We want our own fuel cell stack for the trucks: an enclosed, liquid-cooled PEM stack that turns hydrogen and air into DC for the converter. Compressor, pumps, valves and converter sit elsewhere. Plan on 1,000 a year. I need at least 65 kW continuous. The converter wants 160 V or more at full power, never over 350 V, and takes 420 A at most.

The slot is 670 mm long, 640 wide and 240 high, including everything that sticks out, and you have 90 kg dry. It goes in by hoist and sits on four M8 holes, 474 mm apart lengthwise and 416 across. The pipework ends in two flat manifolds at one end; we'll drill their fixing holes to suit you. Bores in mm, with their centres from the centreline and up from the underside: air in 36 at 186/139, coolant in 34 at 186/87, hydrogen out 28 at 178/46; on the other side hydrogen in 28 at -167/147, coolant out 42 at -107/111, air out 35 at -177/56. Gauge pressures are 1.7 bar for hydrogen, 1.5 for air and coolant. Coolant is deionised water-glycol, 100 L/min, in at 80 °C, and may warm by 15 K. The power cables are 95 mm² with M10 lugs and M32 glands. You get 24 V and CAN on a four-pin M12 connector.

It lives in road spray, so IP67, and both poles stay isolated from the vehicle. Hydrogen inside the housing must stay under 2% even with a 200 mL/min leak; you can have 20 L/min of dry air for that. The stack has to drain the water it makes and report failing cells over CAN. Service must reach the cables, the electronics and the power connections with hand tools, without letting the cells loose.

**Design reasoning**

**How many cells, and which way up**

The converter sets the cell count. At 0.66 V a cell under load, 240 cells give only 158 V, which is too low. At 1.0 V open circuit, 350 cells just reach the 350 V ceiling. I take 300: 198 V loaded and 300 V open. For 65 kW that needs 328 A. I size the cells for 380 A, or 75 kW, so that there is something left for ageing.

The active area is 266 x 127.5 mm, 339 cm², so 380 A is 1.12 A/cm². A square field of the same area would be 184 mm high. The structure and seals add about 86 mm to the field's height, so that stack would stand 270 mm tall in a 240 mm slot. A wide, low cell of 420 x 150 fits, with the gas and coolant passages at its two ends.

Moulded graphite plates are the obvious alternative to metal. At even 2 mm a cell they lengthen the pack by 180 mm, to a stack of about 784 mm, and the slot is 670. I use pairs of 0.1 mm 316L foils, formed and laser welded back to back with coolant between them. The cell pitch is then 1.4 mm and the pack 420 mm long. The foil has to stay thin: 600 half plates weigh about 27 kg (56,500 mm² x 60 mm x 8 g/cm³), and twice the thickness would break the mass limit.

Each half plate has 51 lands, 0.4 high at 2.5 pitch. Air runs once across the field. Two dams send the hydrogen across three times, through about a third of the channels at a time, so it moves faster and carries water along. Silicone gaskets are moulded onto the bought membranes' film. Over the lips they are 1.6 thick in a 1.2 gap, a squeeze of 25%.

**Holding 40 kN on a pack that grows**

The electrodes want about 1 MPa, which is 34 kN, and I allow 6 kN for the seal lips: 40 kN in all. Gas pressure pushes back with about 8.8 kN (410 x 134 mm x 0.16 MPa). With heat and wet membranes I estimate 1.7 mm of growth. Three hundred cells at 0.03 mm each also make the pack up to 9 mm longer or shorter from one stack to the next.

Against a fixed end plate, a pack that swells would gain load and one that settles would lose it. So six stacks of disc springs, 5 kN/mm together, press a ribbed pressure plate, and six M16 x 1.5 load screws through the rear plate set them. At working growth the force is 48.5 kN. After 2.8 mm the screws' pilots bottom in the plate's cups, at 54 kN, or 9 kN a screw.

Something must tie the two ends together. Eight M10 rods, 600 long, would add about 3 kg and need insulating from the cells, inside a sealed housing that I need anyway. So the housing is the tie. If its floor alone, 400 x 5 mm, took all 54 kN, the mean tension would be 28 MPa beside the drain hole, before bending. A spine along the open top helps it. The case's bending and fatigue still have to be worked out before release.

At 1,000 a year the case is a cored sand casting in A356. A die casting would need draft in the tunnel: 1 degree over half of 540 mm takes 4.7 mm from each wall, and the pack needs a parallel bore. Most of the tunnel stays as cast; its two mouths are milled. Four pultruded glass-polyester rails seat in them and guide the pack with 0.3 mm of play.

**Six ports and no wet aluminium**

Deionised coolant must not touch aluminium. One PPS moulding behind the port plate carries liners through all six holes, and ducts from each port to its passage. EPDM port seals cover the liners' ends. They are 4 thick in recesses 3 deep, so they are squeezed by 25% when the manifold lands on the plate. Longer bolts in the port plate's own holes draw the manifolds on, six each.

Both gases leave low. The floor of the air outlet passage is at 39 mm and the port's sill at 38.5, so water runs out of the cells. With plain 3 mm walls, the floors of the ducts behind the two gas outlets would lie below the ports' sills, and hold puddles about 1 mm deep for air and 4 mm for hydrogen. So both floors are raised to their sills, at 38.5 and 32 mm, and the bores run on through them as shallow gutters. The mould's draft tips the gutters back by 0.5 mm, and a slot stays open beside the hydrogen duct's gasket; together they hold about 0.3 mL. The floor under the hydrogen is 7 mm thick, so the first mouldings get checked there for sinks.

**Live edges, hydrogen and spray in one box**

The cells stand 6 mm from the tunnel above and below, 5.7 after play. Rails, plastic end insulators and polyester sheets stand between as well. Copper bars of 152 mm² carry 380 A at 2.5 A/mm² to two M10 studs in a side box. The rear pole's busbar is a bowed stack of foils with 13 mm of slack, because its collector moves with the pack.

For monitoring I would like every cell, but a contact is 1.8 wide and a cell 1.4. I tap every fifth cell, at 7 mm, which also leaves room for a 6 mm fuse on each wire.

Purge air enters through the monitor bay, crosses under the lid by slanted holes and notches, and leaves beside a hydrogen sensor. A leak of 200 mL/min in 20 L/min is 1%. A large film vent in the rear plate tears at 0.2 bar, so a failed cell seal should not burst the case; that it passes the full air flow is to be tested.

**Making the rest**

- Port and rear plates are milled from 6061 plate. The lid is laser cut, with milled screw recesses, and the two side covers are drawn.
- Foils and sensing contacts are stamped, since they run to 600,000 and 60,000 a year.
- The pressure plate is gravity die cast, with draft on its ribs. The load screws are cold headed.
- The duct block, busbar carrier and pick-up housings are injection moulded; the latches of the last two are shaped so that the tools need no slides.
- The end insulators are milled from PPS, and the solid copper bars are laser cut. Port seals are compression moulded; flat gaskets and polyester sheets are die cut.
- Membranes, springs, vents, glands, sensors, cord seals, fuses and standard screws are bought.

**Building it upright**

The port plate lies face down. The duct block, port seals and gaskets go on, then the case with its rails bonded in. Insulator, collector, plates and membranes are stacked at the case's mouth and sink between the rails. Rear collector, insulator, pressure plate and springs follow.

A press seats the pack at 40 kN and the pressure plate's depth is measured. The load screws are set to that depth, and the rear plate is pressed home and bolted. Then come the lock nuts, the relief vent, leak tests, bars, monitor and covers.

**Against the brief**

- Power, 65 kW: 75 kW calculated; to be tested.
- Voltage and current: 198 V at 380 A and 300 V open by calculation; to be tested.
- Size: met. 604 x 578 x 214 mm, and 613 long with the longest pack, in a slot of 670 x 640 x 240.
- Mass, 90 kg: met on estimate. Adding up the pieces gives about 79 kg. To be weighed.
- Feet, ports, cables and M12 plug: met, with M8 feet at 474 x 416 mm, all six ports at your bores and centres, M10 studs, M32 glands and a four-pin plug. But the hydrogen sensor and the two cover switches each need an M12 cable of their own. Can your loom bring these three as well? Four lifting bosses take the hoist.
- Coolant rise, 15 K: met on average, by calculation. The heat is (1.25 - 0.66) V x 300 x 380 A = 67 kW, which is 11 K at 100 L/min. I estimate that flow varies by 18% across a cell, so hot spots are to be tested.
- Circuit pressures: to be leak tested. The thin foil also needs coolant and gas pressure to rise and fall together: can your controller see to that?
- IP67, with the purge tubes fitted, and isolation: to be tested.
- Hydrogen under 2%: 1% with the purge on, if well mixed; to be tested. With the purge off, the vehicle's controller must shut off the gas on the sensor's signal.
- Drainage: met by the levels, on level ground. Both gas outlet passages have their floors at 39 mm, and the ducts and sills behind them lie at 38.5 for air and 32 for hydrogen. On a slope that lifts the ports it isn't shown: 1% over the 420 mm pack backs water up by 4 mm. Whether the stack must be mounted with a tilt toward its ports, or blown out at shutdown, has to be worked out. About 0.3 mL stays in the ducts; freezing is to be tested.
- Failing cells: partly met. A group of five can hide one weak cell. The board reports any group that reads 0.33 V below its neighbours, half of what a dead cell takes away at full power; catching weaker faults takes 300 taps and fuses in place of 60, with new pick-ups and a new board to fit them: do you want them?
- Service: missed so far. Three screwed covers open without touching the clamp, but leftover gas can hold the bars behind them at up to 300 V. A bleed resistor, switched across the poles at every shutdown and left there until the next start, must bring them below 60 V, the usual limit for touching DC, before a cover comes off; its size, time, switch and place have to be worked out.

Two trade-offs remain. Reclosing an opened pack takes a press. The case's heavy gland bosses and screw columns are fed through thinner walls, so the first castings get X-rayed there; pores would call for chills or extra feeders.

**Live bars, still to be cured**

The bleed resistor isn't in the model that follows yet, and it holds up the release.

design.py (build123d, millimetres) builds the pieces and their assembly, and ends with product, the parts list, where each made piece names the folder of its shop programs. Its other words: bodies: what moves as one, the first standing still; joins: how the copies of a body hold; joints: a tree, each at 0 in the pose drawn; stops: copies that meet at the end of a range; springs: their two ends; cables: drawn only; order: each copy with the way it comes from, and how far; show: about six seconds of the product at work; stands: false if it is held, hung or bolted down; mounted: what a wall, door or bench holds; yearly: how many are made in a year; spec: the ratings, loads, sizes and flows of such a product; tools: tool points with their payload. Part 1 of 4:

FILE: design.py
"""Enclosed, liquid-cooled PEM fuel cell stack: 300 cells, 198 V, 380 A, 75 kW.

x runs along the cell pack from the ported face, the voltage monitor is on -y, the power terminals are on +y.
Flat pieces across the pack are drawn with u along y and v along z.
"""
import math

from build123d import *


# ---- Threads and screws
COARSE = {3: 0.5, 4: 0.7, 5: 0.8, 6: 1, 8: 1.25, 10: 1.5}
CLEARANCE = {3: 3.2, 4: 4.5, 5: 5.5, 6: 6.6, 8: 9, 10: 10.5}
FINE = 1.5  # pitch of load screws, vents and glands
CAP_HEADS = {3: (5.5, 2.5), 5: (8.5, 4), 6: (10, 5), 8: (13, 6)}  # ISO 4762: head, key
BUTTON_HEADS = {4: (7.6, 2.2, 2.5), 5: (9.5, 2.75, 3)}  # ISO 7380: head, height, key
WASHERS = {5: (5.3, 10, 1), 6: (6.4, 14, 1.5), 8: (8.4, 16, 1.6), 10: (10.5, 23, 2.5)}
DRILL_POINT = 118

# ---- Main sizes
END_T = 22
CASE_L = 540
CASE_X0, CASE_X1 = END_T, END_T + CASE_L
MID_X = (CASE_X0 + CASE_X1) / 2
LENGTH = CASE_X1 + END_T
CASE_TOP = 208
EDGE_BREAK = 0.3  # on the cut edges of plates and covers; it is drawn only at the lips of open recesses

# ---- Port plate
FRONT_W, FRONT_H, FRONT_R = 488, 210, 4
BOLT_SINK_D, BOLT_SINK, BOLT_L, BOLT_TAP, NOTCH_LIP_R = 20, 12, 25, 17, 2.5
BOLT_TOP_Z, BOLT_LOW_Z, BOLT_SIDE_Y = 194, 7, 236
BOLT_LOW_PITCH = 51
TOP_BOLTS = [(y, BOLT_TOP_Z) for y in (-182, -132, -79, -14, 38, 89, 139, 199)]
LOW_BOLTS = [((k - 3.5) * BOLT_LOW_PITCH, BOLT_LOW_Z) for k in range(8)]
LONG_NOTCH = (53, 96)  # two side bolts share one notch
FRONT_SIDE_BOLTS = [(s * BOLT_SIDE_Y, z) for s in (-1, 1) for z in (BOLT_LOW_Z + 1, *LONG_NOTCH, 142, BOLT_TOP_Z - 1)]
# The user's two manifolds are drawn onto the port seals by longer bolts in the holes round their ports, six each
FRONT_BOLTS = TOP_BOLTS + LOW_BOLTS + FRONT_SIDE_BOLTS
DOWEL_D, DOWEL_L, DOWEL_DEPTH = 6, 16, 10
DOWELS = [(s * 2 * BOLT_LOW_PITCH, BOLT_LOW_Z) for s in (-1, 1)]
# y, z, bore and seal diameter. The gases enter high and leave low
PORTS = {
    "air in": (186, 139, 36, 58),
    "coolant in": (186, 87, 34, 56),
    "hydrogen out": (178, 46, 28, 53),
    "hydrogen in": (-167, 147, 28, 53),
    "coolant out": (-107, 111, 42, 68),
    "air out": (-177, 56, 35, 59),
}
FAR_PORTS = ("air in", "coolant in", "hydrogen out")
GAS_OUTLETS = ("hydrogen out", "air out")  # water leaves by these
SEAL_LOBES = {"hydrogen in": (-203, 161), "hydrogen out": (207, 33)}  # the lobe marks the hydrogen seals
LOBE_D, LOBE_NECK, RIM_BLEND = 20, 14, 2
PORT_SEAL_T, PORT_RECESS = 4, 3  # the user's manifold lands on the plate, and squeezes the seals by 25%
SEAL_SKIRT_T, SEAL_SEAT_W, SEAL_FLANK, SEAL_SPREAD = 1.4, 6, 0.8, 0.6  # the rubber spreads behind its skirt and round it, and fills 71 to 83% of its recess
SEAL_CUFF_WALL, SEAL_CUFF_DEPTH, SEAL_CUFF_LEAD = 2.2, 4, (0.6, 1.2)  # its cuff is squeezed by 23% between liner and plate
LINER_WALL, LINER_PLAY, LINER_TIP_WALL, LINER_TIP_L = 3.5, 0.4, 2.2, 6.5

# ---- Rear plate
REAR_W, REAR_H, REAR_R, REAR_CHAMFER = 482, 214, 14, 20
REAR_LUG_R, REAR_LUG_BLEND = 7, 10
REAR_SIDE_BOLTS = [(s * 237, 36 + 43 * k) for s in (-1, 1) for k in range(4)]
REAR_TOP_BOLTS = [(y, BOLT_TOP_Z) for y in (-186, -116, -45, 23, 83, 143, 198)]  # between the lid screws
REAR_BOLTS = REAR_TOP_BOLTS + LOW_BOLTS + REAR_SIDE_BOLTS
REAR_POCKET, REAR_POCKET_DEPTH = (56, 50), 10
RELIEF_D, RELIEF_BORE, RELIEF_L, RELIEF_CAP_D, RELIEF_H = 60, 54, 12, 68, 14  # a film vent that bursts at 0.2 bar
RELIEF_GRIP = 0.06  # it is pressed in with retaining compound, s6 in H7, which is 0.02 tight at least
RELIEF_AT = (170, 145)  # as high as the end seal allows, and over a rib of the pressure plate

# ---- Case
WALL_Y, FLOOR_Z, BILGE_R = 224, 13, 24
CAST_R, BLEND_R = 3, 2  # a blend is smaller than the fillets that it runs over
ROOM_W, ROOM_H, ROOM_R = 436, 162, 18  # the tunnel for the pack
MOUTH_L, MOUTH_PAD = 30, 1.5  # only its two mouths are milled; between them the rails are set on dabs of epoxy
MOUTH_W, MOUTH_H, MOUTH_R = ROOM_W - 2 * MOUTH_PAD, ROOM_H - 2 * MOUTH_PAD, ROOM_R - MOUTH_PAD
TAB_WAY_W, TAB_WAY_Z, TAB_WAY_R = 380, 183, 8  # milled with the mouths, for the collector tabs to pass
SENSE_WAY_Y, SENSE_WAY_H, SENSE_WAY_L, SENSE_WAY_R = 219, 28, 52, 5  # and at the rear for the cells' tabs and tongues
RIM_Y, RIM_Z, SHELF_Z = 233, 174, 187
FLANGE_T, CROSS_BAR = 14, 26
HATCH_L, HATCH_W, HATCH_R, LEDGE_W, LEDGE_Z, LEDGE_GAP = CASE_L - 2 * CROSS_BAR, 444, 12, 400, 185, 130
SPINE_W = 16  # it parts the hatch in two, and ties the cross bars together against the clamp force
SPINE_NOTCHES, SPINE_NOTCH_PITCH, SPINE_NOTCH_L, SPINE_NOTCH = 4, 140, 30, 2  # no hydrogen is trapped under the lid's near half
SCALLOPS = [(150, 180, 6), (104, 132, 6), (70, 86, 3), (15, 46, 11)]  # front flange: from z, to z, depth
RIB_T, RIB_Y, RIBS, RIB_PITCH = 4.5, 232, 4, 30
FLOOR_RIB_Z, CROSS_RIB_Z, FLOOR_RIB_PITCH = 4, 7, 2 * BOLT_LOW_PITCH
FOOT_D, FOOT_H, FOOT_TAP = 24, 34, 13
FEET = [(MID_X + a * 237, b * 208) for a in (-1, 1) for b in (-1, 1)]  # tapped M8 from below
MOUNT_D, MOUNT_Y, MOUNT_Z, MOUNT_TAP = 17, 254, 190, 14  # M8 bosses for lifting eyes
MOUNT_X = (MID_X - 249, MID_X + 249)
EARTH_X, EARTH_Z, EARTH_D = CASE_X0 + FLANGE_T / 2, 29, 11  # M6 earth point
VENT_D, VENT_L, VENT_PAD_D, VENT_PAD = 12, 10, 18, 3
LOW_VENT_X, LOW_VENT_Z = 53, 69  # it evens the pressure while the purge air is off
HIGH_VENT_X, HIGH_VENT_Z = 63, 197  # hydrogen leaves from under the lid
FLUE_COUNT, FLUE_D, FLUE_L = 6, 8, 20  # slanted holes lead it there from the top of the monitor bay
PURGE_IN_X, PURGE_OUT_X, PURGE_OUT_Z = 436, 104, 194  # dry air comes in through the monitor bay, and leaves from under the lid
ELBOW_D, ELBOW_RISE, ELBOW_L, PURGE_TUBE, PURGE_BORE = 14, 13, 23, 8, 6
SNIFFER_D, SNIFFER_L, SNIFFER_X = 12, 40, 130  # the hydrogen sensor, beside the purge outlet
DRAIN_X = 520  # condensate leaves by the floor; the monitor bay and the terminal box have drains of their own
CORD, GROOVE_W, GROOVE_DEPTH = 2, 2.6, 1.5  # cord seals squeezed by 25%
END_SEAL, END_SEAL_Z = (443, 171, 21), 100

# ---- Lid
LID_T, LID_GAP, LID_SINK, LID_SINK_D, LID_SINK_OUT = 4.76, 1, 2.5, 17, 14
LID_SCREW_PITCH, LID_SCREW_Y, COLUMN_R = 70, 236, 8
LID_SIDE_X = [MID_X + (k - 3) * LID_SCREW_PITCH for k in range(7)]
LID_SIDE_SCREWS = [(x, s * LID_SCREW_Y) for s in (-1, 1) for x in LID_SIDE_X]
LID_FRONT_SCREWS = [(CASE_X0 + 8, y) for y in (-223, -150, -110, -7, 62, 112, 163, 223)]
LID_REAR_SCREWS = [(CASE_X1 - 7, y) for y in (-220, -151, -80, -9, 55, 110, 175, 220)]
LID_SCREWS = LID_SIDE_SCREWS + LID_FRONT_SCREWS + LID_REAR_SCREWS
LID_SCREW_L = 10
PRY_TAB_X = [LID_SIDE_X[k] + LID_SCREW_PITCH / 2 for k in (1, 5)]
PRY_TAB_Y, PRY_TAB_T, COLUMN_PAD_L = 244, 5, 13
LID_SEAL = (CASE_L - 40, 454, 16)
LID_SENSOR_Z, LID_MAGNET = 191.5, (PRY_TAB_X[1], 204)  # its interlock

# ---- Monitor bay and cover
BAY_L, BAY_H, BAY_R, BAY_WALL, BAY_Y = 452, 156, 14, 7, 256
BAY_Z = SHELF_Z - BAY_H / 2
COVER_T, COVER_DEPTH, COVER_FLANGE, COVER_CORNER, COVER_EDGE, COVER_ROOT = 1.52, 18, 8, 11, 9, 3
EAR_R, EAR_OUT, COVER_SCREW_L = 5.5, 3.5, 10
COVER_SCREWS = [((k - 2.5) * 72, s * (BAY_H / 2 + EAR_OUT)) for s in (-1, 1) for k in range(6)]
COVER_SCREWS += [(s * (BAY_L / 2 + EAR_OUT), k * 55) for s in (-1, 1) for k in (-1, 0, 1)]
COVER_SEAL = (BAY_L - BAY_WALL, BAY_H - BAY_WALL, BAY_R - BAY_WALL / 2)

# ---- Cells
CELLS = 300
CELL_W, CELL_H, CELL_R, PACK_Z = 420, 150, 8, 99
FOIL, LAND_H, FLANK = 0.1, 0.4, 35
MEA_T, FILM_T = 0.4, 0.2  # the clamped electrodes, and the film that frames them
PLATE_GAP = 2 * LAND_H + MEA_T
CELL_PITCH = PLATE_GAP + 2 * FOIL
FIELD_V = 4  # field and passages lie this far above the middle, so that their floor drains into the air outlet
LANDS, LAND_PITCH, LAND_W, LAND_L = 51, 2.5, 1.5, 270  # feed ribs and coolant tunnels have the same pitch and width
ACTIVE_L, ACTIVE_H = 266, LANDS * LAND_PITCH
HEADER_OUT, HEADER_R = 202, 3
HEADERS = {"air": (40, 31, 48), "coolant": (-12, 25, 40), "hydrogen": (-52, 31, 24)}  # v in the field, width and height at +u; half a turn gives those at -u
GALLERIES, GALLERY_U, GALLERY_PITCH, GALLERY_W, GALLERY_H = 4, 146.5, 7, 4.5, 0.3  # coolant spreads inside them, gas over and between them; 83 MPa a bar
VANES, VANE_PITCH, VANE_L, FEED_L = 17, 7.5, 4.5, 5
DAM_V, DAM_BITE = -20, 0.35  # two dams press into the gasket, and send the hydrogen along the field three times
TUNNEL_LAP = 2  # here the coolant changes from the anode plate's tunnels to the cathode plate's
CELL_GASKET_T, LIP_SKIN, LIP_H, LIP_W = 1.1, 0.2, 0.5, 1.8  # 45 Shore A; 1.6 over the lips, squeezed by 25% with 3.9 N a mm; the lands and vanes set the gap
LIP_GROOVE_W, LIP_BRIDGE = 3.8, 3  # each lip stands free in a groove, and fills 77% of it; two bridges keep the gas from running along it round the field
LIP_V, LIP_OUT, LIP_IN, LIP_COOLANT, LIP_CROSS = 67, 205, 167.5, 173.5, (-36, 12)
FIELD_L, FIELD_H, FILM_WRAP = 329, 128, 1.5  # the gasket's window, and its rubber round the film's edge
SENSE_TAB_L, SENSE_TAB_H, SENSE_TAB_V = 5, 10, -32  # beside the air outlet
TONGUE_L, TONGUE_GAP, TONGUE_V, TONGUE_NECK, TONGUE_BARB = 7, 4.5, 7, 3.5, 0.6  # the gasket's two tongues keep the tabs apart
END_SHEET_T, END_TUNNEL_W, END_TUNNEL_DEPTH = 1.21, 1.2, 0.3

# ---- Ends of the pack
BLOCK_T, BLOCK_WALL, BLOCK_RIB, MOULD_DRAFT, MOULD_R, ROOT_R = 40, 3, 2.2, 0.5, 0.6, 0.4
BLOCK_W, BLOCK_H = CELL_W - 2, CELL_H - 2  # its liners place it; it stays clear of the rails
DUCT_NEAR, DUCT_TURN, DUCT_FAR = -148, -80, 160  # u of the walls round the ducts
DUCT_BOTTOM, DUCT_SPLIT, DUCT_TOP = -18, 31, 42
BLOCK_GRID = (7, 6)  # the ribs are staggered against the duct walls
FLAT_GASKET_T, FLAT_GASKET_GAP = 2, 1.5  # all flat seals are of 50 Shore A; the duct gaskets are squeezed by 25% to a hard stop
DUCT_GASKET_W, GASKET_ROOM = 6, 0.3
END_GASKET_W, END_GROOVE_W, END_GROOVE_DEPTH = 2.5, 4, 1.6  # a squeeze of 20% takes 3 N a mm, and the cells' lips behind it give 3.9
FRONT_INSULATOR_T, REAR_INSULATOR_T = 12, 8
COLLECTOR_W, COLLECTOR_H, COLLECTOR_T, COLLECTOR_R, COLLECTOR_PLAY = 270, 138, 2.28, 6, 0.2
INSULATOR_X = CASE_X0 + BLOCK_T
PACK_X0 = INSULATOR_X + FRONT_INSULATOR_T
CELL_X0 = PACK_X0 + END_SHEET_T
CELL_X1 = CELL_X0 + CELLS * CELL_PITCH
PACK_X1 = CELL_X1 + END_SHEET_T
PACK_SCATTER = 9  # 0.03 a cell: a pack may come out so much longer or shorter; load screws, flexible busbar, sheets and pick-ups allow for it
RAIL_LEG_U, RAIL_LEG_V, RAIL_PLAY, RAIL_END_PLAY, RAIL_GLUE, RAIL_LEAD = 32, 16, 0.3, 0.5, 0.05, 45
WRAP_T, WRAP_W, WRAP_H, WRAP_SLOT, LID_SHEET_PLAY = 0.5, 380, 130, 16, 4
WRAP_L = CASE_X1 - INSULATOR_X - RAIL_END_PLAY
WRAP_X = INSULATOR_X + WRAP_L / 2

# ---- Clamping: six disc spring stacks of 6.67 kN, 1.0 MPa on the active area and 6 kN on the seal lips
PRESSURE_X, PRESSURE_T, PRESSURE_SKIN, PRESSURE_RIB = PACK_X1 + REAR_INSULATOR_T, 42, 10, 10
CAST_DRAFT = 3
PRESSURE_PLAY = 0.1  # it slides between the rails, as the cells do
PRESSURE_OUTLINE = (CELL_W - 2 * PRESSURE_PLAY, CELL_H - 2 * PRESSURE_PLAY, CELL_R - PRESSURE_PLAY)
SPRING_COLUMNS, SPRING_PITCH = 3, (108, 66)  # each pair stands over the middle of its third of the load
SPRINGS = [((i - 1) * SPRING_PITCH[0], FIELD_V + (j - 0.5) * SPRING_PITCH[1]) for i in range(SPRING_COLUMNS) for j in range(2)]
DISC_D, DISC_BORE, DISC_T, DISC_FREE, DISC_FITTED, DISCS = 50, 25.4, 2.5, 3.9, 3.17, 9  # DIN 2093; 5 kN a mm for all six stacks
SPRING_L = DISCS * DISC_FITTED
THRUST_BORE, THRUST_D, THRUST_T = 42, 52, 2.5  # support washer DIN 988
CUP_D, CUP_FLOOR, SPRING_BOSS_D, SPRING_WAIST = 52.5, 12, 64, 30
PILOT_D, LOAD_TRAVEL = 24.9, 2.8  # the pilot only centres the discs, and meets the cup's floor at three quarters of their travel
PILOT_L = SPRING_L + THRUST_T - LOAD_TRAVEL
LOAD_D, LOAD_NECK, LOAD_THREAD_L, LOAD_KEY, LOAD_CHAMFER, COLLAR_D, COLLAR_T = 16, 15, 52, 8, 3, 33, 4
LOAD_RELIEF_D, LOAD_RELIEF = 17, 3.5  # the plain neck backs into it
SEAL_NUT_AF, SEAL_NUT_T = 24, 8
SPRING_X = PRESSURE_X + CUP_FLOOR + THRUST_T
COLLAR_X = SPRING_X + SPRING_L

# ---- Power path, 380 A at 2.5 A/mm2
BUS_Y, BUS_W, BUS_T = 95, 50, 3.04
TAB_W, TAB_L, TAB_Z, TAB_R = 70, 32, 179, 2.5
BUS_Z = TAB_Z + COLLECTOR_T
LAP, LAP_PITCH, CLINCH_HOLE = 26, 26, 8.7
BAR_W, BAR_T, BAR_R, BAR_Y = 32, 4.76, 5, 240
BAR_Z = BUS_Z + BUS_T
POLE_X = (MID_X - 32, MID_X + 32)  # minus, plus
LAP_X = (PACK_X0 + TAB_L - LAP / 2, *POLE_X, PACK_X1 - TAB_L + LAP / 2)
LAP_SCREWS = [(x, BUS_Y + s * LAP_PITCH / 2) for x in LAP_X for s in (-1, 1)]
BOWS, BOW_R, BOW_ANGLE = 2, 15.5, 50  # four arcs each, with 13 mm of slack in all
SLEEVE_T, SLEEVE_L, SLEEVE_GAP = 0.6, 98, 4
BOW_X = LAP_X[3] - LAP_X[2] - LAP / 2 - SLEEVE_GAP - SLEEVE_L / 2
CARRIER_L, CARRIER_W, CARRIER_WALL, CARRIER_RIB, CARRIER_PLAY = 136, 60, 1.8, 1.2, 0.2
CARRIER_H = BUS_Z - PACK_Z - CELL_H / 2 - WRAP_T
CARRIER_BAYS, CARRIER_PITCH, CARRIER_SPAN, CARRIER_LATCH_X, CARRIER_BARRIER_H = 6, 21, 42, 57, 24
CARRIER_DIMPLE_D, CARRIER_DIMPLE = 10, 0.7  # under the tips of the terminal screws
STUD_Z, STUD_D, STUD_L, STUD_PLAIN, STUD_CHAMFER = 112, 10, 25, 3, 1  # stud M10 for a cable lug with a 10.5 hole
STUD_HEX, STUD_COLLAR, STUD_NECK_D, STUD_NECK_L, STUD_FOOT, STUD_PROUD = 17, 3, 11, 3, 9, 0.5
STUD_NUT_AF, STUD_NUT_T = 16, 8.4
BUSHING_WALL, BUSHING_SQUEEZE, BUSHING_LIP, BUSHING_LEAD = 4, 0.7, 2, 1.5  # 15%, in a milled window
BUSHING_L = RIM_Y - HATCH_W / 2 + BUSHING_LIP  # it stands proud of the wall, for creepage
BOX_L, BOX_H, BOX_WALL, BOX_COVER_DEPTH = 230, 144, 7, 14
BOX_EDGE_Y, BOX_EDGE_Z, BOX_LEAN = 247, 202.5, 20  # the face leans out from its top edge, so that the box is deep where the cables lie
BOX_EAR_R, BOX_EAR_OUT, BOX_SCREW_PITCH, BOX_CORNER_ANGLE, BOX_SEAL_IN = 4.75, 1, 74, 60, 4
BOX_CORNER_IN = [BAY_R - (BAY_R + BOX_EAR_OUT) * part(math.radians(BOX_CORNER_ANGLE)) for part in (math.cos, math.sin)]
BOX_QUARTER = [(BOX_SCREW_PITCH / 2, BOX_H / 2 + BOX_EAR_OUT), (BOX_L / 2 - BOX_CORNER_IN[0], BOX_H / 2 - BOX_CORNER_IN[1])]
BOX_SCREWS = [(a * u, b * v) for b in (-1, 1) for a in (-1, 1) for u, v in BOX_QUARTER] + [(a * (BOX_L / 2 + BOX_EAR_OUT), 0) for a in (-1, 1)]
BOX_SEAL = (BOX_L - 2 * BOX_SEAL_IN, BOX_H - 2 * BOX_SEAL_IN, BAY_R - BOX_SEAL_IN)
BOX_DRAIN_DEPTH = 65  # from the face to the lowest place of the floor, where the box drains and breathes
ROOF_BOSS_Z, ROOF_BOSS_H = 193, 3  # under the lid screws that stand on the box
LUG_BARREL = 18.5  # DIN 46235, 95 mm2, M10: 65 long, which leaves 18 of cable before the gland
GLAND_D, GLAND_THREAD_L, GLAND_BOSS_D, GLAND_BOSS = 32, 10, 40, 10
GLAND_Y = round(BAR_Y + BAR_T + LUG_BARREL / 2)  # each cable runs straight from its lug, level, to the front or the rear
RIB_RUN_OUT = 20  # degrees; the far ribs end before the box and its glands
HOLDER_D, HOLDER_ARM, HOLDER_WEB, HOLDER_WALL, HOLDER_DRAFT, BARRIER_H = 28, 15, 5, 3.5, 1.5, 30
HOLDER_SCREW_V, HOLDER_PAD_D = 25, 13
# Screws with captive washers, so that none can drop onto the cells: thread, length and grams
CAPTIVE_SCREWS = {"Lug bolt": (8, BOLT_L, 17), "Busbar screw": (6, 10, 6), "Terminal screw": (6, 14, 7), "Holder screw": (5, 14, 4)}
SENSOR_D, SENSOR_PITCH, SENSOR_L, SENSOR_SEAT_D = 12, 1, 18, 16  # an interlock sensor seals on a spot face
SENSOR_V, SENSOR_DEPTH, MAGNET_U, MAGNET_D, MAGNET_L = 23, 12, -88, 12, 10

# ---- Voltage monitor
CHANNEL_CELLS, PICKUP_WAYS = 5, 12  # one contact to five cells
CONTACT_PITCH = CHANNEL_CELLS * CELL_PITCH
CONTACT_X = [CELL_X0 - FOIL / 2 + k * CONTACT_PITCH for k in range(1, CELLS // CHANNEL_CELLS + 1)]
PICKUP_X = [x + (PICKUP_WAYS - 1) * CONTACT_PITCH / 2 for x in CONTACT_X[::PICKUP_WAYS]]
PICKUP_H, PICKUP_DEPTH, PICKUP_WALL, PICKUP_PLAY = 6.4, 17, 1.5, 0.1
SEGMENTS, LINK_T, LINK_GAP, LINK_ROOT = 3, 1.2, 0.6, 1.5  # a housing's three segments hang together by springy links, so that each finds its own tabs
SEGMENT_PITCH = PICKUP_WAYS // SEGMENTS * CONTACT_PITCH
SEGMENT_L = SEGMENT_PITCH - LINK_T - 2 * LINK_GAP
KEY_T, KEY_H, KEY_TIP, KEY_LEAD = 1.2, 4, 0.3, 1.2  # the key enters between two tabs ahead of the contacts
PICKUP_Z = PACK_Z + SENSE_TAB_V
LATCH_W, LATCH_T, LATCH_LEAD, LATCH_WINDOW = 13, 1.3, 2.2, 1.8
SHUT_OFF = 3  # degrees; a latch narrows so toward its hook, since the mould's halves shut on each other along its edges
LATCH_V = TONGUE_V + TONGUE_BARB + 2 * PICKUP_PLAY
CONTACT_T, CONTACT_W, CONTACT_H, CONTACT_L, CONTACT_R = 0.2, 1.8, 3, 9, 0.4
CONTACT_BARB, CONTACT_BARB_Z, CONTACT_GRIP, CAVITY_R = 0.15, 3, 0.1, 0.25
BEAM_L, BEAM_H, BEAM_ROOT, BEAM_PINCH, FLARE_L, FLARE = 5, 2.2, 0.5, 0.02, 1, 30  # the mouth catches a tab that is 0.54 off; scatter and key take 0.33
FUSE_D, FUSE_L, FUSE_LEAD_D, FUSE_LEAD_IN, FUSE_GAP = 6, 23, 0.6, 3, 0.5  # 5 x 20, with its caps and its sleeve, over the joint to the wire
FUSE_V = CONTACT_T + (FUSE_LEAD_D - CONTACT_H) / 2
CHEEK_T, CHEEK_H, CHEEK_GAP = 1.5, 12, FUSE_D + PICKUP_PLAY  # the fuses are bedded in silicone between two cheeks of the housing
REFERENCE_V = FUSE_V + CHEEK_GAP + CHEEK_T  # that of the reference wire on the upper one, behind the first latch's window
WIRE_D, WIRE_BEND = 1, 4
WINDOW_H, WINDOW_R, WINDOW_RELIEF = 34, 6, 4.5
BOARD_L, BOARD_H, BOARD_T, BOARD_R, BOARD_Y, BOARD_Z = 430, 82, 1.6, 3, 244, 134
SECTION_PITCH = 70
SECTION_U = [(k - 2.5) * SECTION_PITCH for k in range(6)]  # five measuring sections, then supply and CAN
BOARD_SCREWS = [((2 * i - 3) * SECTION_PITCH, v) for i in range(4) for v in (-36, 32)]
BOARD_POST_D = 9
PLUG_PITCH, PLUG_V, PLUG_REACH, PLUG_H, PLUG_ENDS, PLUG_CAVITY = 2, 6.8 - BOARD_H / 2, 8.25, 4.8, 3.9, 1.5  # JST PH, side entry; v of its pins
LOOM_WAYS, SIGNAL_WAYS = PICKUP_WAYS + 1, 4
SOCKET_Y, SOCKET_Z = -196, PACK_Z
REED_U, REED_V = SECTION_U[-1] + 20, 17  # the reed switch that watches the cover
REED_LOBE = 8  # its magnet stands over one blade, so that the field runs along the reed

UP = (Align.CENTER, Align.CENTER, Align.MIN)
DOWN = (Align.CENTER, Align.CENTER, Align.MAX)


# ---- Planes and shared features

def across(x, y=0, z=0):
    """Square to the pack, facing the rear."""
    return Plane((x, y, z), x_dir=(0, 1, 0), z_dir=(1, 0, 0))


def across_back(x, y=0, z=0):
    """Square to the pack, facing the ports."""
    return Plane((x, y, z), x_dir=(0, -1, 0), z_dir=(-1, 0, 0))


def on_side(x, y, z):
    """On the side of the case where y lies, facing out."""
    side = math.copysign(1, y)
    return Plane((x, y, z), x_dir=(-side, 0, 0), z_dir=(0, side, 0))


def hanging(x, y, z):
    """Level, facing down."""
    return Plane((x, y, z), x_dir=(1, 0, 0), z_dir=(0, 0, -1))


def put(where, piece):
    """A copy that shares its piece's solid, on a plane or at a location."""
    place = where.location if isinstance(where, Plane) else where
    return Part(piece.wrapped.Moved(place.wrapped))


def copies(piece, places):
    return [put(place, piece) for place in places]


def row(count, pitch, middle=0):
    return [middle + (k - (count - 1) / 2) * pitch for k in range(count)]


def roots(part, z):
    """The edges along which ribs and bosses stand on a floor at z."""
    floors = part.faces().filter_by(Plane.XY).filter_by_position(Axis.Z, z - 0.01, z + 0.01)
    rim = floors.sort_by(SortBy.AREA)[-1].outer_wire().edges()
    return [e for e in floors.edges() if e not in rim]


def drill_tip(d):
    return d / 2 / math.tan(math.radians(DRILL_POINT / 2))


def tapped_hole(d, depth):
    """A blind coarse thread going down from z = 0, with its core hole and the drill's point."""
    core, floor = (d - COARSE[d]) / 2, depth + 2 * COARSE[d]
    with BuildPart(mode=Mode.PRIVATE) as hole:
        with BuildSketch(Plane.XZ):
            Polygon((0, 0), (0, -floor - drill_tip(2 * core)), (core, -floor), (core, -depth), (d / 2, -depth), (d / 2, 0), align=None)
        revolve(axis=Axis.Z)
    return hole.part


def groove(length, width, radius):
    """The track of a cord seal."""
    with BuildSketch(mode=Mode.PRIVATE) as track:
        RectangleRounded(length + GROOVE_W, width + GROOVE_W, radius + GROOVE_W / 2)
        RectangleRounded(length - GROOVE_W, width - GROOVE_W, radius - GROOVE_W / 2, mode=Mode.SUBTRACT)
    return track.sketch


def cord_seal(length, width, radius):
    """An endless round cord that lies on z = 0."""
    with BuildPart() as seal:
        with BuildSketch(Plane.XY.offset(CORD / 2), mode=Mode.PRIVATE) as loop:
            RectangleRounded(length, width, radius)
        path = loop.sketch.wire()
        with BuildSketch(Plane(path @ 0, z_dir=path % 0)):
            Circle(CORD / 2)
        sweep(path=path)
    return seal.part


def port_rims(names):
    """The outline of the face seals of these ports."""
    with BuildSketch(mode=Mode.PRIVATE) as rims:
        for name in names:
            y, z, _, rim = PORTS[name]
            with Locations((y, z)):
                Circle(rim / 2)
            if name in SEAL_LOBES:
                u, v = SEAL_LOBES[name]
                SlotCenterPoint(((y + u) / 2, (z + v) / 2), (u, v), LOBE_NECK)
                with Locations((u, v)):
                    Circle(LOBE_D / 2)
        offset(amount=RIM_BLEND)
        offset(amount=-RIM_BLEND)
    return rims.sketch


def port_recesses():
    with BuildSketch(mode=Mode.PRIVATE) as recesses:
        add(port_rims(PORTS))
        offset(amount=SEAL_SPREAD)
    return recesses.sketch


def passages(hand=1):
    """u, v, width and height of the six openings that line up to form the supply and return passages."""
    return [(hand * end * (HEADER_OUT - width / 2), FIELD_V + end * v, width, height) for end in (1, -1) for v, width, height in HEADERS.values()]


def header_holes(hand=1):
    with BuildSketch(mode=Mode.PRIVATE) as holes:
        for u, v, width, height in passages(hand):
            with Locations((u, v)):
                RectangleRounded(width, height, HEADER_R)
    return holes.sketch


def eared_flange(length, height, screws, ear):
    """The outline of a side bay and of its cover."""
    with BuildSketch(mode=Mode.PRIVATE) as flange:
        RectangleRounded(length, height, BAY_R)
        with Locations(*[Location((u, v), math.copysign(90, -v) if abs(u) < length / 2 else 180 * (u > 0)) for u, v in screws]):
            Circle(ear)
        fillet([c for c in flange.vertices() if any(abs(math.dist((c.X, c.Y), s) - ear) < 0.01 for s in screws)], COVER_ROOT)
    return flange.sketch


def rear_outline():
    """The rear plate and the flange that it bolts to."""
    half = REAR_W / 2
    with BuildSketch(mode=Mode.PRIVATE) as outline:
        Polygon((REAR_CHAMFER - half, 0), (half - REAR_CHAMFER, 0), (half, REAR_CHAMFER), (half, REAR_H), (-half, REAR_H), (-half, REAR_CHAMFER), align=None)
        fillet(outline.vertices().group_by(Axis.Y)[-1], REAR_R)
        fillet([c for c in outline.vertices() if c.Y < REAR_CHAMFER + 1], REAR_R)
        with Locations(*REAR_SIDE_BOLTS):
            Circle(REAR_LUG_R)
        fillet([c for c in outline.vertices() if math.isclose(abs(c.X), half) and min(math.dist((c.X, c.Y), b) for b in REAR_SIDE_BOLTS) < REAR_LUG_R + 0.01], REAR_LUG_BLEND)
    return outline.sketch


# ---- Enclosure

def bolt_sinks(bolts):
    """Counterbores for these bolts, and open notches for those along the bottom."""
    with BuildSketch(mode=Mode.PRIVATE) as sinks:
        with Locations(*bolts):
            Circle(BOLT_SINK_D / 2)
        with Locations(*[(y, z - BOLT_SINK_D / 2) for y, z in LOW_BOLTS]):
            SlotCenterToCenter(BOLT_SINK_D, BOLT_SINK_D, rotation=90)
    return sinks.sketch


def front_sinks():
    """The port plate has open notches along its sides too."""
    with BuildSketch(mode=Mode.PRIVATE) as sinks:
        add(bolt_sinks(TOP_BOLTS))
        for y, z in FRONT_SIDE_BOLTS:
            low = LONG_NOTCH[0] if z == LONG_NOTCH[1] else z - BOLT_SINK_D if z < BOLT_SINK_D else z
            with Locations((y + math.copysign(BOLT_SINK_D / 2, y), (z + low) / 2)):
                if low < z:
                    RectangleRounded(2 * BOLT_SINK_D, z - low + BOLT_SINK_D, BOLT_SINK_D / 2)
                elif z not in LONG_NOTCH:
                    SlotCenterToCenter(BOLT_SINK_D, BOLT_SINK_D)
    return sinks.sketch


def rear_pockets():  # between the columns of load screws
    with BuildSketch(mode=Mode.PRIVATE) as pockets:
        with Locations((0, PACK_Z + FIELD_V)), GridLocations(*SPRING_PITCH, SPRING_COLUMNS - 1, 2):
            RectangleRounded(*REAR_POCKET, 10)
    return pockets.sketch


def front_outline():
    with BuildSketch(mode=Mode.PRIVATE) as outline:
        RectangleRounded(FRONT_W, FRONT_H, FRONT_R, align=(Align.CENTER, Align.MIN))
    return outline.sketch


def between_heads(outline, sinks, lip):
    """What stands between the recesses for the screw heads. The lips of those that are open to the edge are rounded."""
    with BuildSketch(mode=Mode.PRIVATE) as face:
        add(outline)
        add(sinks, mode=Mode.SUBTRACT)
        edge = outline.wire()
        fillet([c for c in face.vertices(Select.LAST) if edge.distance_to(c) < 0.01], lip)
    return face.sketch


def front_face():
    return between_heads(front_outline(), front_sinks(), NOTCH_LIP_R)


def rear_face():
    return between_heads(rear_outline(), bolt_sinks(REAR_TOP_BOLTS + REAR_SIDE_BOLTS), EDGE_BREAK)


def make_port_plate():
    """The outer face is z = 0."""
    with BuildPart() as plate:
        extrude(front_face(), amount=BOLT_SINK)
        extrude(Plane.XY.offset(BOLT_SINK) * front_outline(), amount=END_T - BOLT_SINK)
        with BuildSketch():
            for y, z, bore, _ in PORTS.values():
                with Locations((y, z)):
                    Circle(bore / 2 + LINER_WALL + LINER_PLAY)
            with Locations(*FRONT_BOLTS):
                Circle(CLEARANCE[8] / 2)
        extrude(amount=END_T, mode=Mode.SUBTRACT)
        extrude(port_recesses(), amount=PORT_RECESS, mode=Mode.SUBTRACT)
        extrude(Pos(0, END_SEAL_Z, END_T) * groove(*END_SEAL), amount=-GROOVE_DEPTH, mode=Mode.SUBTRACT)
        with Locations(*[(y, z, END_T) for y, z in DOWELS]):
            Cylinder(DOWEL_D / 2, DOWEL_DEPTH, align=DOWN, mode=Mode.SUBTRACT)
    return plate.part


def make_rear_plate():
    """The inner face is z = 0."""
    with BuildPart() as plate:
        extrude(rear_outline(), amount=END_T - BOLT_SINK)
        extrude(Plane.XY.offset(END_T) * rear_face(), amount=-BOLT_SINK)
        with BuildSketch():
            with Locations(*REAR_BOLTS):
                Circle(CLEARANCE[8] / 2)
            with Locations(*[(u, PACK_Z + v) for u, v in SPRINGS], (SOCKET_Y, SOCKET_Z)):
                Circle(LOAD_D / 2)  # M16 x 1.5
            with Locations(RELIEF_AT):
                Circle(RELIEF_D / 2)
        extrude(amount=END_T, mode=Mode.SUBTRACT)
        extrude(Plane.XY.offset(END_T) * rear_pockets(), amount=-REAR_POCKET_DEPTH, mode=Mode.SUBTRACT)
        extrude(Pos(0, END_SEAL_Z) * groove(*END_SEAL), amount=GROOVE_DEPTH, mode=Mode.SUBTRACT)
        with Locations(*DOWELS):
            Cylinder(DOWEL_D / 2, DOWEL_DEPTH, align=UP, mode=Mode.SUBTRACT)
        with Locations((0, PACK_Z)), Locations(*SPRINGS):
            Cylinder(LOAD_RELIEF_D / 2, LOAD_RELIEF, align=UP, mode=Mode.SUBTRACT)
    return plate.part


def front_flange_outline():
    """As wide as the port plate at each bolt, and scalloped between them."""
    half = FRONT_W / 2
    edge = [(half, 0)]
    for low, high, depth in sorted(SCALLOPS):
        slope = min(depth, 6)
        edge += [(half, low), (half - depth, low + slope), (half - depth, high - slope), (half, high)]
    edge.append((half, CASE_TOP))
    with BuildSketch(mode=Mode.PRIVATE) as outline:
        Polygon(*edge, *[(-y, z) for y, z in reversed(edge)], align=None)
        fillet(outline.vertices(), FRONT_R)
    return outline.sketch


BAY_FACE = on_side(MID_X, -BAY_Y, BAY_Z)
BOX_FACE = Plane(on_side(MID_X, BOX_EDGE_Y, BOX_EDGE_Z).location * Rot(X=-BOX_LEAN) * Pos(0, -BOX_H / 2))
MOUNTS = [on_side(x, s * MOUNT_Y, MOUNT_Z) for x in MOUNT_X for s in (-1, 1)]
EARTH = on_side(EARTH_X, -FRONT_W / 2, EARTH_Z)
VENT, HIGH_VENT = on_side(LOW_VENT_X, -RIM_Y, LOW_VENT_Z), on_side(HIGH_VENT_X, RIM_Y, HIGH_VENT_Z)
PURGE_IN, BAY_DRAIN = (hanging(x, -(WALL_Y + BAY_Y) / 2, BAY_Z - BAY_H / 2 - pad) for x, pad in ((PURGE_IN_X, 0), (MID_X, VENT_PAD)))
PURGE_OUT, SNIFFER = (on_side(x, RIM_Y + VENT_PAD, PURGE_OUT_Z) for x in (PURGE_OUT_X, SNIFFER_X))
DRAIN = hanging(DRAIN_X, 0, PACK_Z - ROOM_H / 2 - VENT_L)
BOX_DRAIN = Plane(BOX_FACE.from_local_coords((0, -BOX_H / 2 - VENT_PAD, -BOX_DRAIN_DEPTH)), BOX_FACE.x_dir, -BOX_FACE.y_dir)
FLUES = [Plane((x, -HATCH_W / 2, LEDGE_Z), x_dir=(1, 0, 0), z_dir=(0, 1, 1)).offset(FLUE_D) for x in row(FLUE_COUNT, LID_SCREW_PITCH, MID_X)]
BOARD_POSTS = [on_side(MID_X + u, -BOARD_Y, BOARD_Z + v) for u, v in BOARD_SCREWS]
HOLDER_PADS = [on_side(MID_X, RIM_Y, STUD_Z + s * HOLDER_SCREW_V) for s in (-1, 1)]
BUSHINGS = [on_side(x, RIM_Y, BAR_Z + BAR_T / 2) for x in POLE_X]
GLANDS = [face(MID_X + s * (BOX_L / 2 + GLAND_BOSS), GLAND_Y, STUD_Z) for face, s in ((across_back, -1), (across, 1))]
SENSORS = [across(*BOX_FACE.from_local_coords((-BOX_L / 2, SENSOR_V, -SENSOR_DEPTH))), on_side(LID_MAGNET[0], RIM_Y, LID_SENSOR_Z)]
END_HOLES = [across_back(CASE_X0, y, z) for y, z in FRONT_BOLTS] + [across(CASE_X1, y, z) for y, z in REAR_BOLTS]
DOWEL_HOLES = [across_back(CASE_X0, y, z) for y, z in DOWELS] + [across(CASE_X1, y, z) for y, z in DOWELS]
# Mouths, thread and depth
CASE_BLIND_THREADS = [
    ([p for p in END_HOLES if p.origin.Z > SHELF_Z], 8, BOLT_TAP),
    ([Plane((x, y, CASE_TOP)) for x, y in LID_SCREWS], 5, LID_SCREW_L - 1),
    ([BAY_FACE.shift_origin(BAY_FACE.from_local_coords(p)) for p in COVER_SCREWS], 4, COVER_SCREW_L),
    ([BOX_FACE.shift_origin(BOX_FACE.from_local_coords(p)) for p in BOX_SCREWS], 4, COVER_SCREW_L),
    (MOUNTS, 8, MOUNT_TAP),
    ([EARTH], 6, 12),
    ([hanging(x, y, 0) for x, y in FEET], 8, FOOT_TAP),
    (BOARD_POSTS, 3, 8),
    (HOLDER_PADS, 5, 10),
]
# Mouths, thread, pitch and depth
CASE_THROUGH_THREADS = [
    ([p for p in END_HOLES if p.origin.Z < SHELF_Z], 8, COARSE[8], BOLT_TAP),
    ([VENT, HIGH_VENT, DRAIN, PURGE_OUT, SNIFFER], VENT_D, FINE, RIM_Y + VENT_PAD - ROOM_W / 2),
    ([BAY_DRAIN, BOX_DRAIN, PURGE_IN], VENT_D, FINE, VENT_L + 2 * FINE),
    (SENSORS, SENSOR_D, SENSOR_PITCH, SENSOR_L),
    (GLANDS, GLAND_D, FINE, GLAND_BOSS + BOX_WALL + 2 * FINE),
]


def cored_pocket(length, width, radius, depth):
    """What a core leaves open, going down from z = 0, with a fillet round its floor."""
    with BuildPart(mode=Mode.PRIVATE) as pocket:
        with BuildSketch():
            RectangleRounded(length, width, radius)
        extrude(amount=-depth)
        fillet(pocket.edges().group_by(Axis.Z)[0], CAST_R)
    return pocket.part


def cast_boss(d, height):
    """A round boss that goes down from z = 0 to a wall, and blends into it."""
    with BuildPart(mode=Mode.PRIVATE) as boss:
        with BuildSketch(Plane.XZ):
            with BuildLine():
                Polyline((d / 2, BLEND_R - height), (d / 2, 0), (0, 0), (0, -height), (d / 2 + BLEND_R, -height))
                RadiusArc((d / 2 + BLEND_R, -height), (d / 2, BLEND_R - height), BLEND_R)
            make_face()
        revolve(axis=Axis.Z)
    return boss.part


def case_section():
    """Walls, floor, rim and long ribs, before the core takes out the middle."""
    with BuildSketch(mode=Mode.PRIVATE) as section:
        with Locations((0, (FLOOR_Z + CASE_TOP) / 2)):
            Rectangle(2 * WALL_Y, CASE_TOP - FLOOR_Z)
        fillet(section.vertices().group_by(Axis.Y)[0], BILGE_R)
        with Locations((0, (RIM_Z + CASE_TOP) / 2)):
            Rectangle(2 * RIM_Y, CASE_TOP - RIM_Z)
        with Locations((0, PACK_Z)), GridLocations(0, RIB_PITCH, 1, RIBS):
            SlotOverall(2 * RIB_Y, RIB_T)
        with Locations((0, FLOOR_Z)), GridLocations(FLOOR_RIB_PITCH, 0, 4, 1):
            SlotOverall(2 * (FLOOR_Z - FLOOR_RIB_Z), RIB_T, rotation=90)
        on_wall = [c for c in section.vertices() if math.isclose(c.Y, RIM_Z) or math.isclose(abs(c.X), WALL_Y) and c.Y > FLOOR_Z + BILGE_R + 1]
        on_floor = [c for c in section.vertices() if math.isclose(c.Y, FLOOR_Z) and abs(c.X) < WALL_Y - BILGE_R - 1]
        fillet(on_wall + on_floor, CAST_R)
    return section.sketch


def roofed(outline):
    """The terminal box or its room, from the leaning face into the wall, under a level roof. outline(rise) gives its section where that is so much taller."""
    depth = BOX_H * math.tan(math.radians(BOX_LEAN)) + BOX_EDGE_Y - CELL_W / 2
    rise = depth * math.tan(math.radians(BOX_LEAN))
    return BOX_FACE * loft([outline(0), Pos(0, rise / 2, -depth) * outline(rise)], ruled=True, mode=Mode.PRIVATE)


def box_outline(rise):
    return eared_flange(BOX_L, BOX_H + rise, [(u, v + (rise if v > 0 else -rise) / 2) for u, v in BOX_SCREWS], BOX_EAR_R)


def box_room_outline(rise):
    with BuildSketch(mode=Mode.PRIVATE) as outline:
        RectangleRounded(BOX_L - 2 * BOX_WALL, BOX_H - 2 * BOX_WALL + rise, BAY_R - BOX_WALL)
    return outline.sketch


def box_walls():
    with BuildPart(mode=Mode.PRIVATE) as walls:
        add(roofed(box_outline))
        add(roofed(box_room_outline), mode=Mode.SUBTRACT)
    return walls.part

def case_outside():
    """The casting before it is cored, drawn where it stands. Each feature is blended into what is there."""
    with BuildPart(mode=Mode.PRIVATE) as case:
        extrude(across(CASE_X0) * case_section(), amount=CASE_L)
        extrude(across(CASE_X0) * front_flange_outline(), amount=FLANGE_T)
        extrude(across(CASE_X1) * rear_outline(), amount=-FLANGE_T)
        split(bisect_by=Plane.XY.offset(CASE_TOP), keep=Keep.BOTTOM)
        behind_flanges = [e for e in case.edges() if math.isclose(abs(e.center().X - MID_X), CASE_L / 2 - FLANGE_T)]
        walls = across(MID_X) * case_section().wire()
        fillet([e for e in below_top(behind_flanges) if walls.distance_to((MID_X, (e @ 0.5).Y, (e @ 0.5).Z)) < 0.01], BLEND_R)
        # Monitor bay; terminal box
        extrude(BAY_FACE * eared_flange(BAY_L, BAY_H, COVER_SCREWS, EAR_R), amount=CELL_W / 2 - BAY_Y)
        fillet(case.edges(Select.NEW), BLEND_R)
        with BuildSketch(Plane((MID_X, WALL_Y, PACK_Z))):
            Trapezoid(BOX_L + 4 * RIB_PITCH, RIM_Y - WALL_Y, RIB_RUN_OUT, align=(Align.CENTER, Align.MAX), rotation=180)
        extrude(amount=RIBS * RIB_PITCH / 2, both=True, mode=Mode.SUBTRACT)
        add(box_walls())
        fillet(case.edges(Select.NEW), BLEND_R)
        # Columns for the lid screws: they stand on the bay and on the box, or end round. The second runs on as a flat pad under its pry tab
        with BuildSketch(Plane((0, -LID_SCREW_Y, CASE_TOP))):
            with Locations(*[Location((x, 0), 90) for x in LID_SIDE_X if x != LID_SIDE_X[1]]):
                Circle(COLUMN_R)
            with Locations((LID_SIDE_X[1] + COLUMN_PAD_L / 2, 0)):
                SlotCenterToCenter(COLUMN_PAD_L, 2 * COLUMN_R)
        extrude(amount=SHELF_Z - BAY_WALL - CASE_TOP)
        fillet(below_top(case.edges(Select.NEW)), BLEND_R)
        with Locations(*[(x, LID_SCREW_Y, CASE_TOP) for x in LID_SIDE_X if abs(x - MID_X) > BOX_L / 2]):
            add(hanging_column())
        fillet(below_top(case.edges(Select.NEW)), BLEND_R)
        with Locations(*[(x, LID_SCREW_Y, CASE_TOP) for x in LID_SIDE_X if abs(x - MID_X) < BOX_L / 2]):
            add(cast_boss(2 * COLUMN_R, CASE_TOP - BOX_EDGE_Z), rotation=(0, 0, -90))
            add(hanging(0, 0, ROOF_BOSS_Z - CASE_TOP) * cast_boss(2 * EAR_R, ROOF_BOSS_H))
        # Feet and staggered cross ribs
        with Locations(*FEET):
            Cylinder(FOOT_D / 2, FOOT_H, align=UP)
        fillet(case.edges(Select.NEW), CAST_R)
        with BuildSketch(*[on_side(x, y, FLOOR_Z) for y in row(3, FLOOR_RIB_PITCH) for x in row(4 if y else 5, FLOOR_RIB_PITCH, MID_X)]):
            SlotOverall(2 * (FLOOR_Z - CROSS_RIB_Z), RIB_T, rotation=90)
        extrude(amount=FLOOR_RIB_PITCH / 2, both=True)
        fillet(case.edges(Select.NEW), BLEND_R)
        # Tabs to pry the lid off
        with BuildSketch(*[across(x, 0, CASE_TOP) for x in PRY_TAB_X]) as tab:
            Rectangle(2 * PRY_TAB_Y, PRY_TAB_T, align=(Align.CENTER, Align.MAX))
            Rectangle(2 * RIM_Y, 2 * PRY_TAB_T, align=(Align.CENTER, Align.MAX))
            fillet(tab.vertices().group_by(Axis.Y)[1], CAST_R)
        extrude(amount=LID_SCREW_PITCH / 2, both=True)
        # One of them is joined to the roof of the box
        with BuildSketch(across(MID_X - BOX_QUARTER[1][0], PRY_TAB_Y, CASE_TOP)):
            Rectangle(PRY_TAB_Y - WALL_Y, CASE_TOP - BOX_EDGE_Z + BLEND_R, align=Align.MAX)
            with Locations((0, BOX_EDGE_Z - CASE_TOP)):
                Rectangle(2 * BLEND_R, 2 * BLEND_R)
                Circle(BLEND_R, align=Align.MIN, mode=Mode.SUBTRACT)
        extrude(amount=BOX_QUARTER[1][0] - LID_SCREW_PITCH)
        for faces, d, height in (
            (MOUNTS, MOUNT_D, MOUNT_Y - RIM_Y), (GLANDS, GLAND_BOSS_D, GLAND_BOSS), ([VENT], VENT_PAD_D, RIM_Y - WALL_Y),
            ([PURGE_OUT, SNIFFER, BAY_DRAIN, BOX_DRAIN], VENT_PAD_D, VENT_PAD), ([DRAIN], VENT_PAD_D, FLOOR_Z - DRAIN.origin.Z),
        ):
            add(copies(cast_boss(d, height), faces))
        with Locations(EARTH):
            Cylinder(EARTH_D / 2, FRONT_W / 2 - WALL_Y, align=DOWN)
    return case.part


def below_top(edges):
    return [e for e in edges if e.center().Z < CASE_TOP - 0.01]


def hanging_column():
    with BuildPart(mode=Mode.PRIVATE) as column:
        Cylinder(COLUMN_R, CASE_TOP - SHELF_Z, align=DOWN, rotation=(0, 0, -90))
        fillet(column.edges().sort_by(Axis.Z)[0], CAST_R)
    return column.part


def mouth_outline(stock=0):
    """The tunnel's section at each end."""
    with BuildSketch(mode=Mode.PRIVATE) as outline:
        RectangleRounded(MOUTH_W - 2 * stock, MOUTH_H - 2 * stock, MOUTH_R - stock)
        RectangleRounded(TAB_WAY_W - 2 * stock, TAB_WAY_Z - PACK_Z - stock, TAB_WAY_R - stock, align=(Align.CENTER, Align.MIN))
    return outline.sketch


def case_casting():
    """A cored sand casting. Floor, walls and spine carry the clamp force from one end plate to the other."""
    with BuildPart(mode=Mode.PRIVATE) as case:
        add(case_outside())
        # The tunnel and the hatch over it; the ledges hold the upper rails down
        extrude(across(CASE_X0, 0, PACK_Z) * mouth_outline(), amount=CASE_L, mode=Mode.SUBTRACT)
        with BuildSketch(across(MID_X, 0, PACK_Z)):
            RectangleRounded(ROOM_W, ROOM_H, ROOM_R)
        extrude(amount=CASE_L / 2 - MOUTH_L, both=True, mode=Mode.SUBTRACT)
        for width, floor in ((HATCH_W, LEDGE_Z), (LEDGE_W, PACK_Z)):
            with Locations((MID_X, 0, CASE_TOP)), GridLocations(0, (width + SPINE_W) / 2, 1, 2):
                add(cored_pocket(HATCH_L, (width - SPINE_W) / 2, HATCH_R, CASE_TOP - floor), mode=Mode.SUBTRACT)
        # Inside the monitor bay: a window on the cell tabs and posts for the board
        with Locations(BAY_FACE):
            add(cored_pocket(BAY_L - 2 * BAY_WALL, BAY_H - 2 * BAY_WALL, BAY_R - BAY_WALL, BAY_Y - WALL_Y), mode=Mode.SUBTRACT)
        with BuildSketch(on_side(MID_X, -BAY_Y, PICKUP_Z)):
            RectangleRounded(BAY_L - 2 * BAY_WALL, WINDOW_H, WINDOW_R)
        extrude(amount=CELL_W / 2 - BAY_Y, mode=Mode.SUBTRACT)
        with Locations(-on_side(MID_X, -CELL_W / 2, PICKUP_Z)):
            add(cored_pocket(BAY_L - 2 * (BAY_WALL - WINDOW_RELIEF), WINDOW_H + 2 * WINDOW_RELIEF, WINDOW_R + WINDOW_RELIEF, WALL_Y - CAST_R - CELL_W / 2), mode=Mode.SUBTRACT)
        add(copies(cast_boss(BOARD_POST_D, BOARD_Y - WALL_Y), BOARD_POSTS))
        # A gap in the ledge for the terminal bars, and pads for the stud holder
        with Locations((MID_X, LEDGE_W / 2, CASE_TOP)):
            add(cored_pocket(LEDGE_GAP, HATCH_W - LEDGE_W, WINDOW_R, CASE_TOP - RIM_Z), mode=Mode.SUBTRACT)
        add(copies(cast_boss(HOLDER_PAD_D, RIM_Y - WALL_Y), HOLDER_PADS))
    return case.part


def make_case():
    holes = [hole for mouths, d, depth in CASE_BLIND_THREADS for hole in copies(tapped_hole(d, depth), mouths)]
    holes += [hole for mouths, d, _, depth in CASE_THROUGH_THREADS for hole in copies(Cylinder(d / 2, depth, align=DOWN), mouths)]
    holes += copies(Cylinder(FLUE_D / 2, FLUE_L, align=DOWN), FLUES)
    with BuildPart() as case:
        add(case_casting())
        # Seal grooves, notches in the spine, the way for the cells' tabs, windows for the bushings, and dowel holes
        extrude(Pos(MID_X, 0, CASE_TOP) * groove(*LID_SEAL), amount=-GROOVE_DEPTH, mode=Mode.SUBTRACT)
        extrude(BAY_FACE * groove(*COVER_SEAL), amount=-GROOVE_DEPTH, mode=Mode.SUBTRACT)
        extrude(BOX_FACE * groove(*BOX_SEAL), amount=-GROOVE_DEPTH, mode=Mode.SUBTRACT)
        with Locations((MID_X, 0, CASE_TOP)), GridLocations(SPINE_NOTCH_PITCH, 0, SPINE_NOTCHES, 1):
            Box(SPINE_NOTCH_L, 2 * SPINE_W, SPINE_NOTCH, align=DOWN, mode=Mode.SUBTRACT)
        with BuildSketch(across(CASE_X1, SENSE_WAY_H / 2 - SENSE_WAY_Y, PICKUP_Z)):
            RectangleRounded(SENSE_WAY_H, SENSE_WAY_H, SENSE_WAY_R)
        extrude(amount=-SENSE_WAY_L, mode=Mode.SUBTRACT)
        with BuildSketch(*BUSHINGS):
            RectangleRounded(BAR_W + 2 * BUSHING_WALL, BAR_T + 2 * BUSHING_WALL, BUSHING_WALL)
        extrude(amount=HATCH_W / 2 - RIM_Y, mode=Mode.SUBTRACT)
        with Locations(*DOWEL_HOLES):
            Cylinder(DOWEL_D / 2, DOWEL_DEPTH, align=DOWN, mode=Mode.SUBTRACT)
        add(holes, mode=Mode.SUBTRACT)
    return case.part


def lid_sinks():
    """Each screw head sits in a recess that is open to the edge."""
    with BuildSketch(mode=Mode.PRIVATE) as sinks:
        for x, y in LID_SCREWS:
            out_x = math.copysign(LID_SINK_OUT, x - MID_X) * ((x, y) not in LID_SIDE_SCREWS)
            out_y = math.copysign(LID_SINK_OUT, y) * (abs(y) > RIM_Y - LID_SINK_D)
            with Locations((x - MID_X + out_x / 2, y + out_y / 2)):
                if out_x and out_y:
                    RectangleRounded(LID_SINK_D + LID_SINK_OUT, LID_SINK_D + LID_SINK_OUT, LID_SINK_D / 2)
                else:
                    SlotCenterToCenter(LID_SINK_OUT, LID_SINK_D, rotation=0 if out_x else 90)
    return sinks.sketch


def lid_outline():
    with BuildSketch(mode=Mode.PRIVATE) as outline:
        RectangleRounded(CASE_L - 2 * LID_GAP, 2 * RIM_Y, FRONT_R)
        with Locations(*[(x - MID_X, y) for x, y in LID_SIDE_SCREWS]):
            Circle(COLUMN_R)
        with Locations(*[(x - MID_X, 0) for x in PRY_TAB_X]):
            Rectangle(LID_SCREW_PITCH, 2 * PRY_TAB_Y)
        fillet([c for c in outline.vertices() if math.isclose(abs(c.Y), RIM_Y) and abs(c.X) < HATCH_L / 2], BLEND_R)
    return outline.sketch


def lid_face():
    return between_heads(lid_outline(), lid_sinks(), EDGE_BREAK)
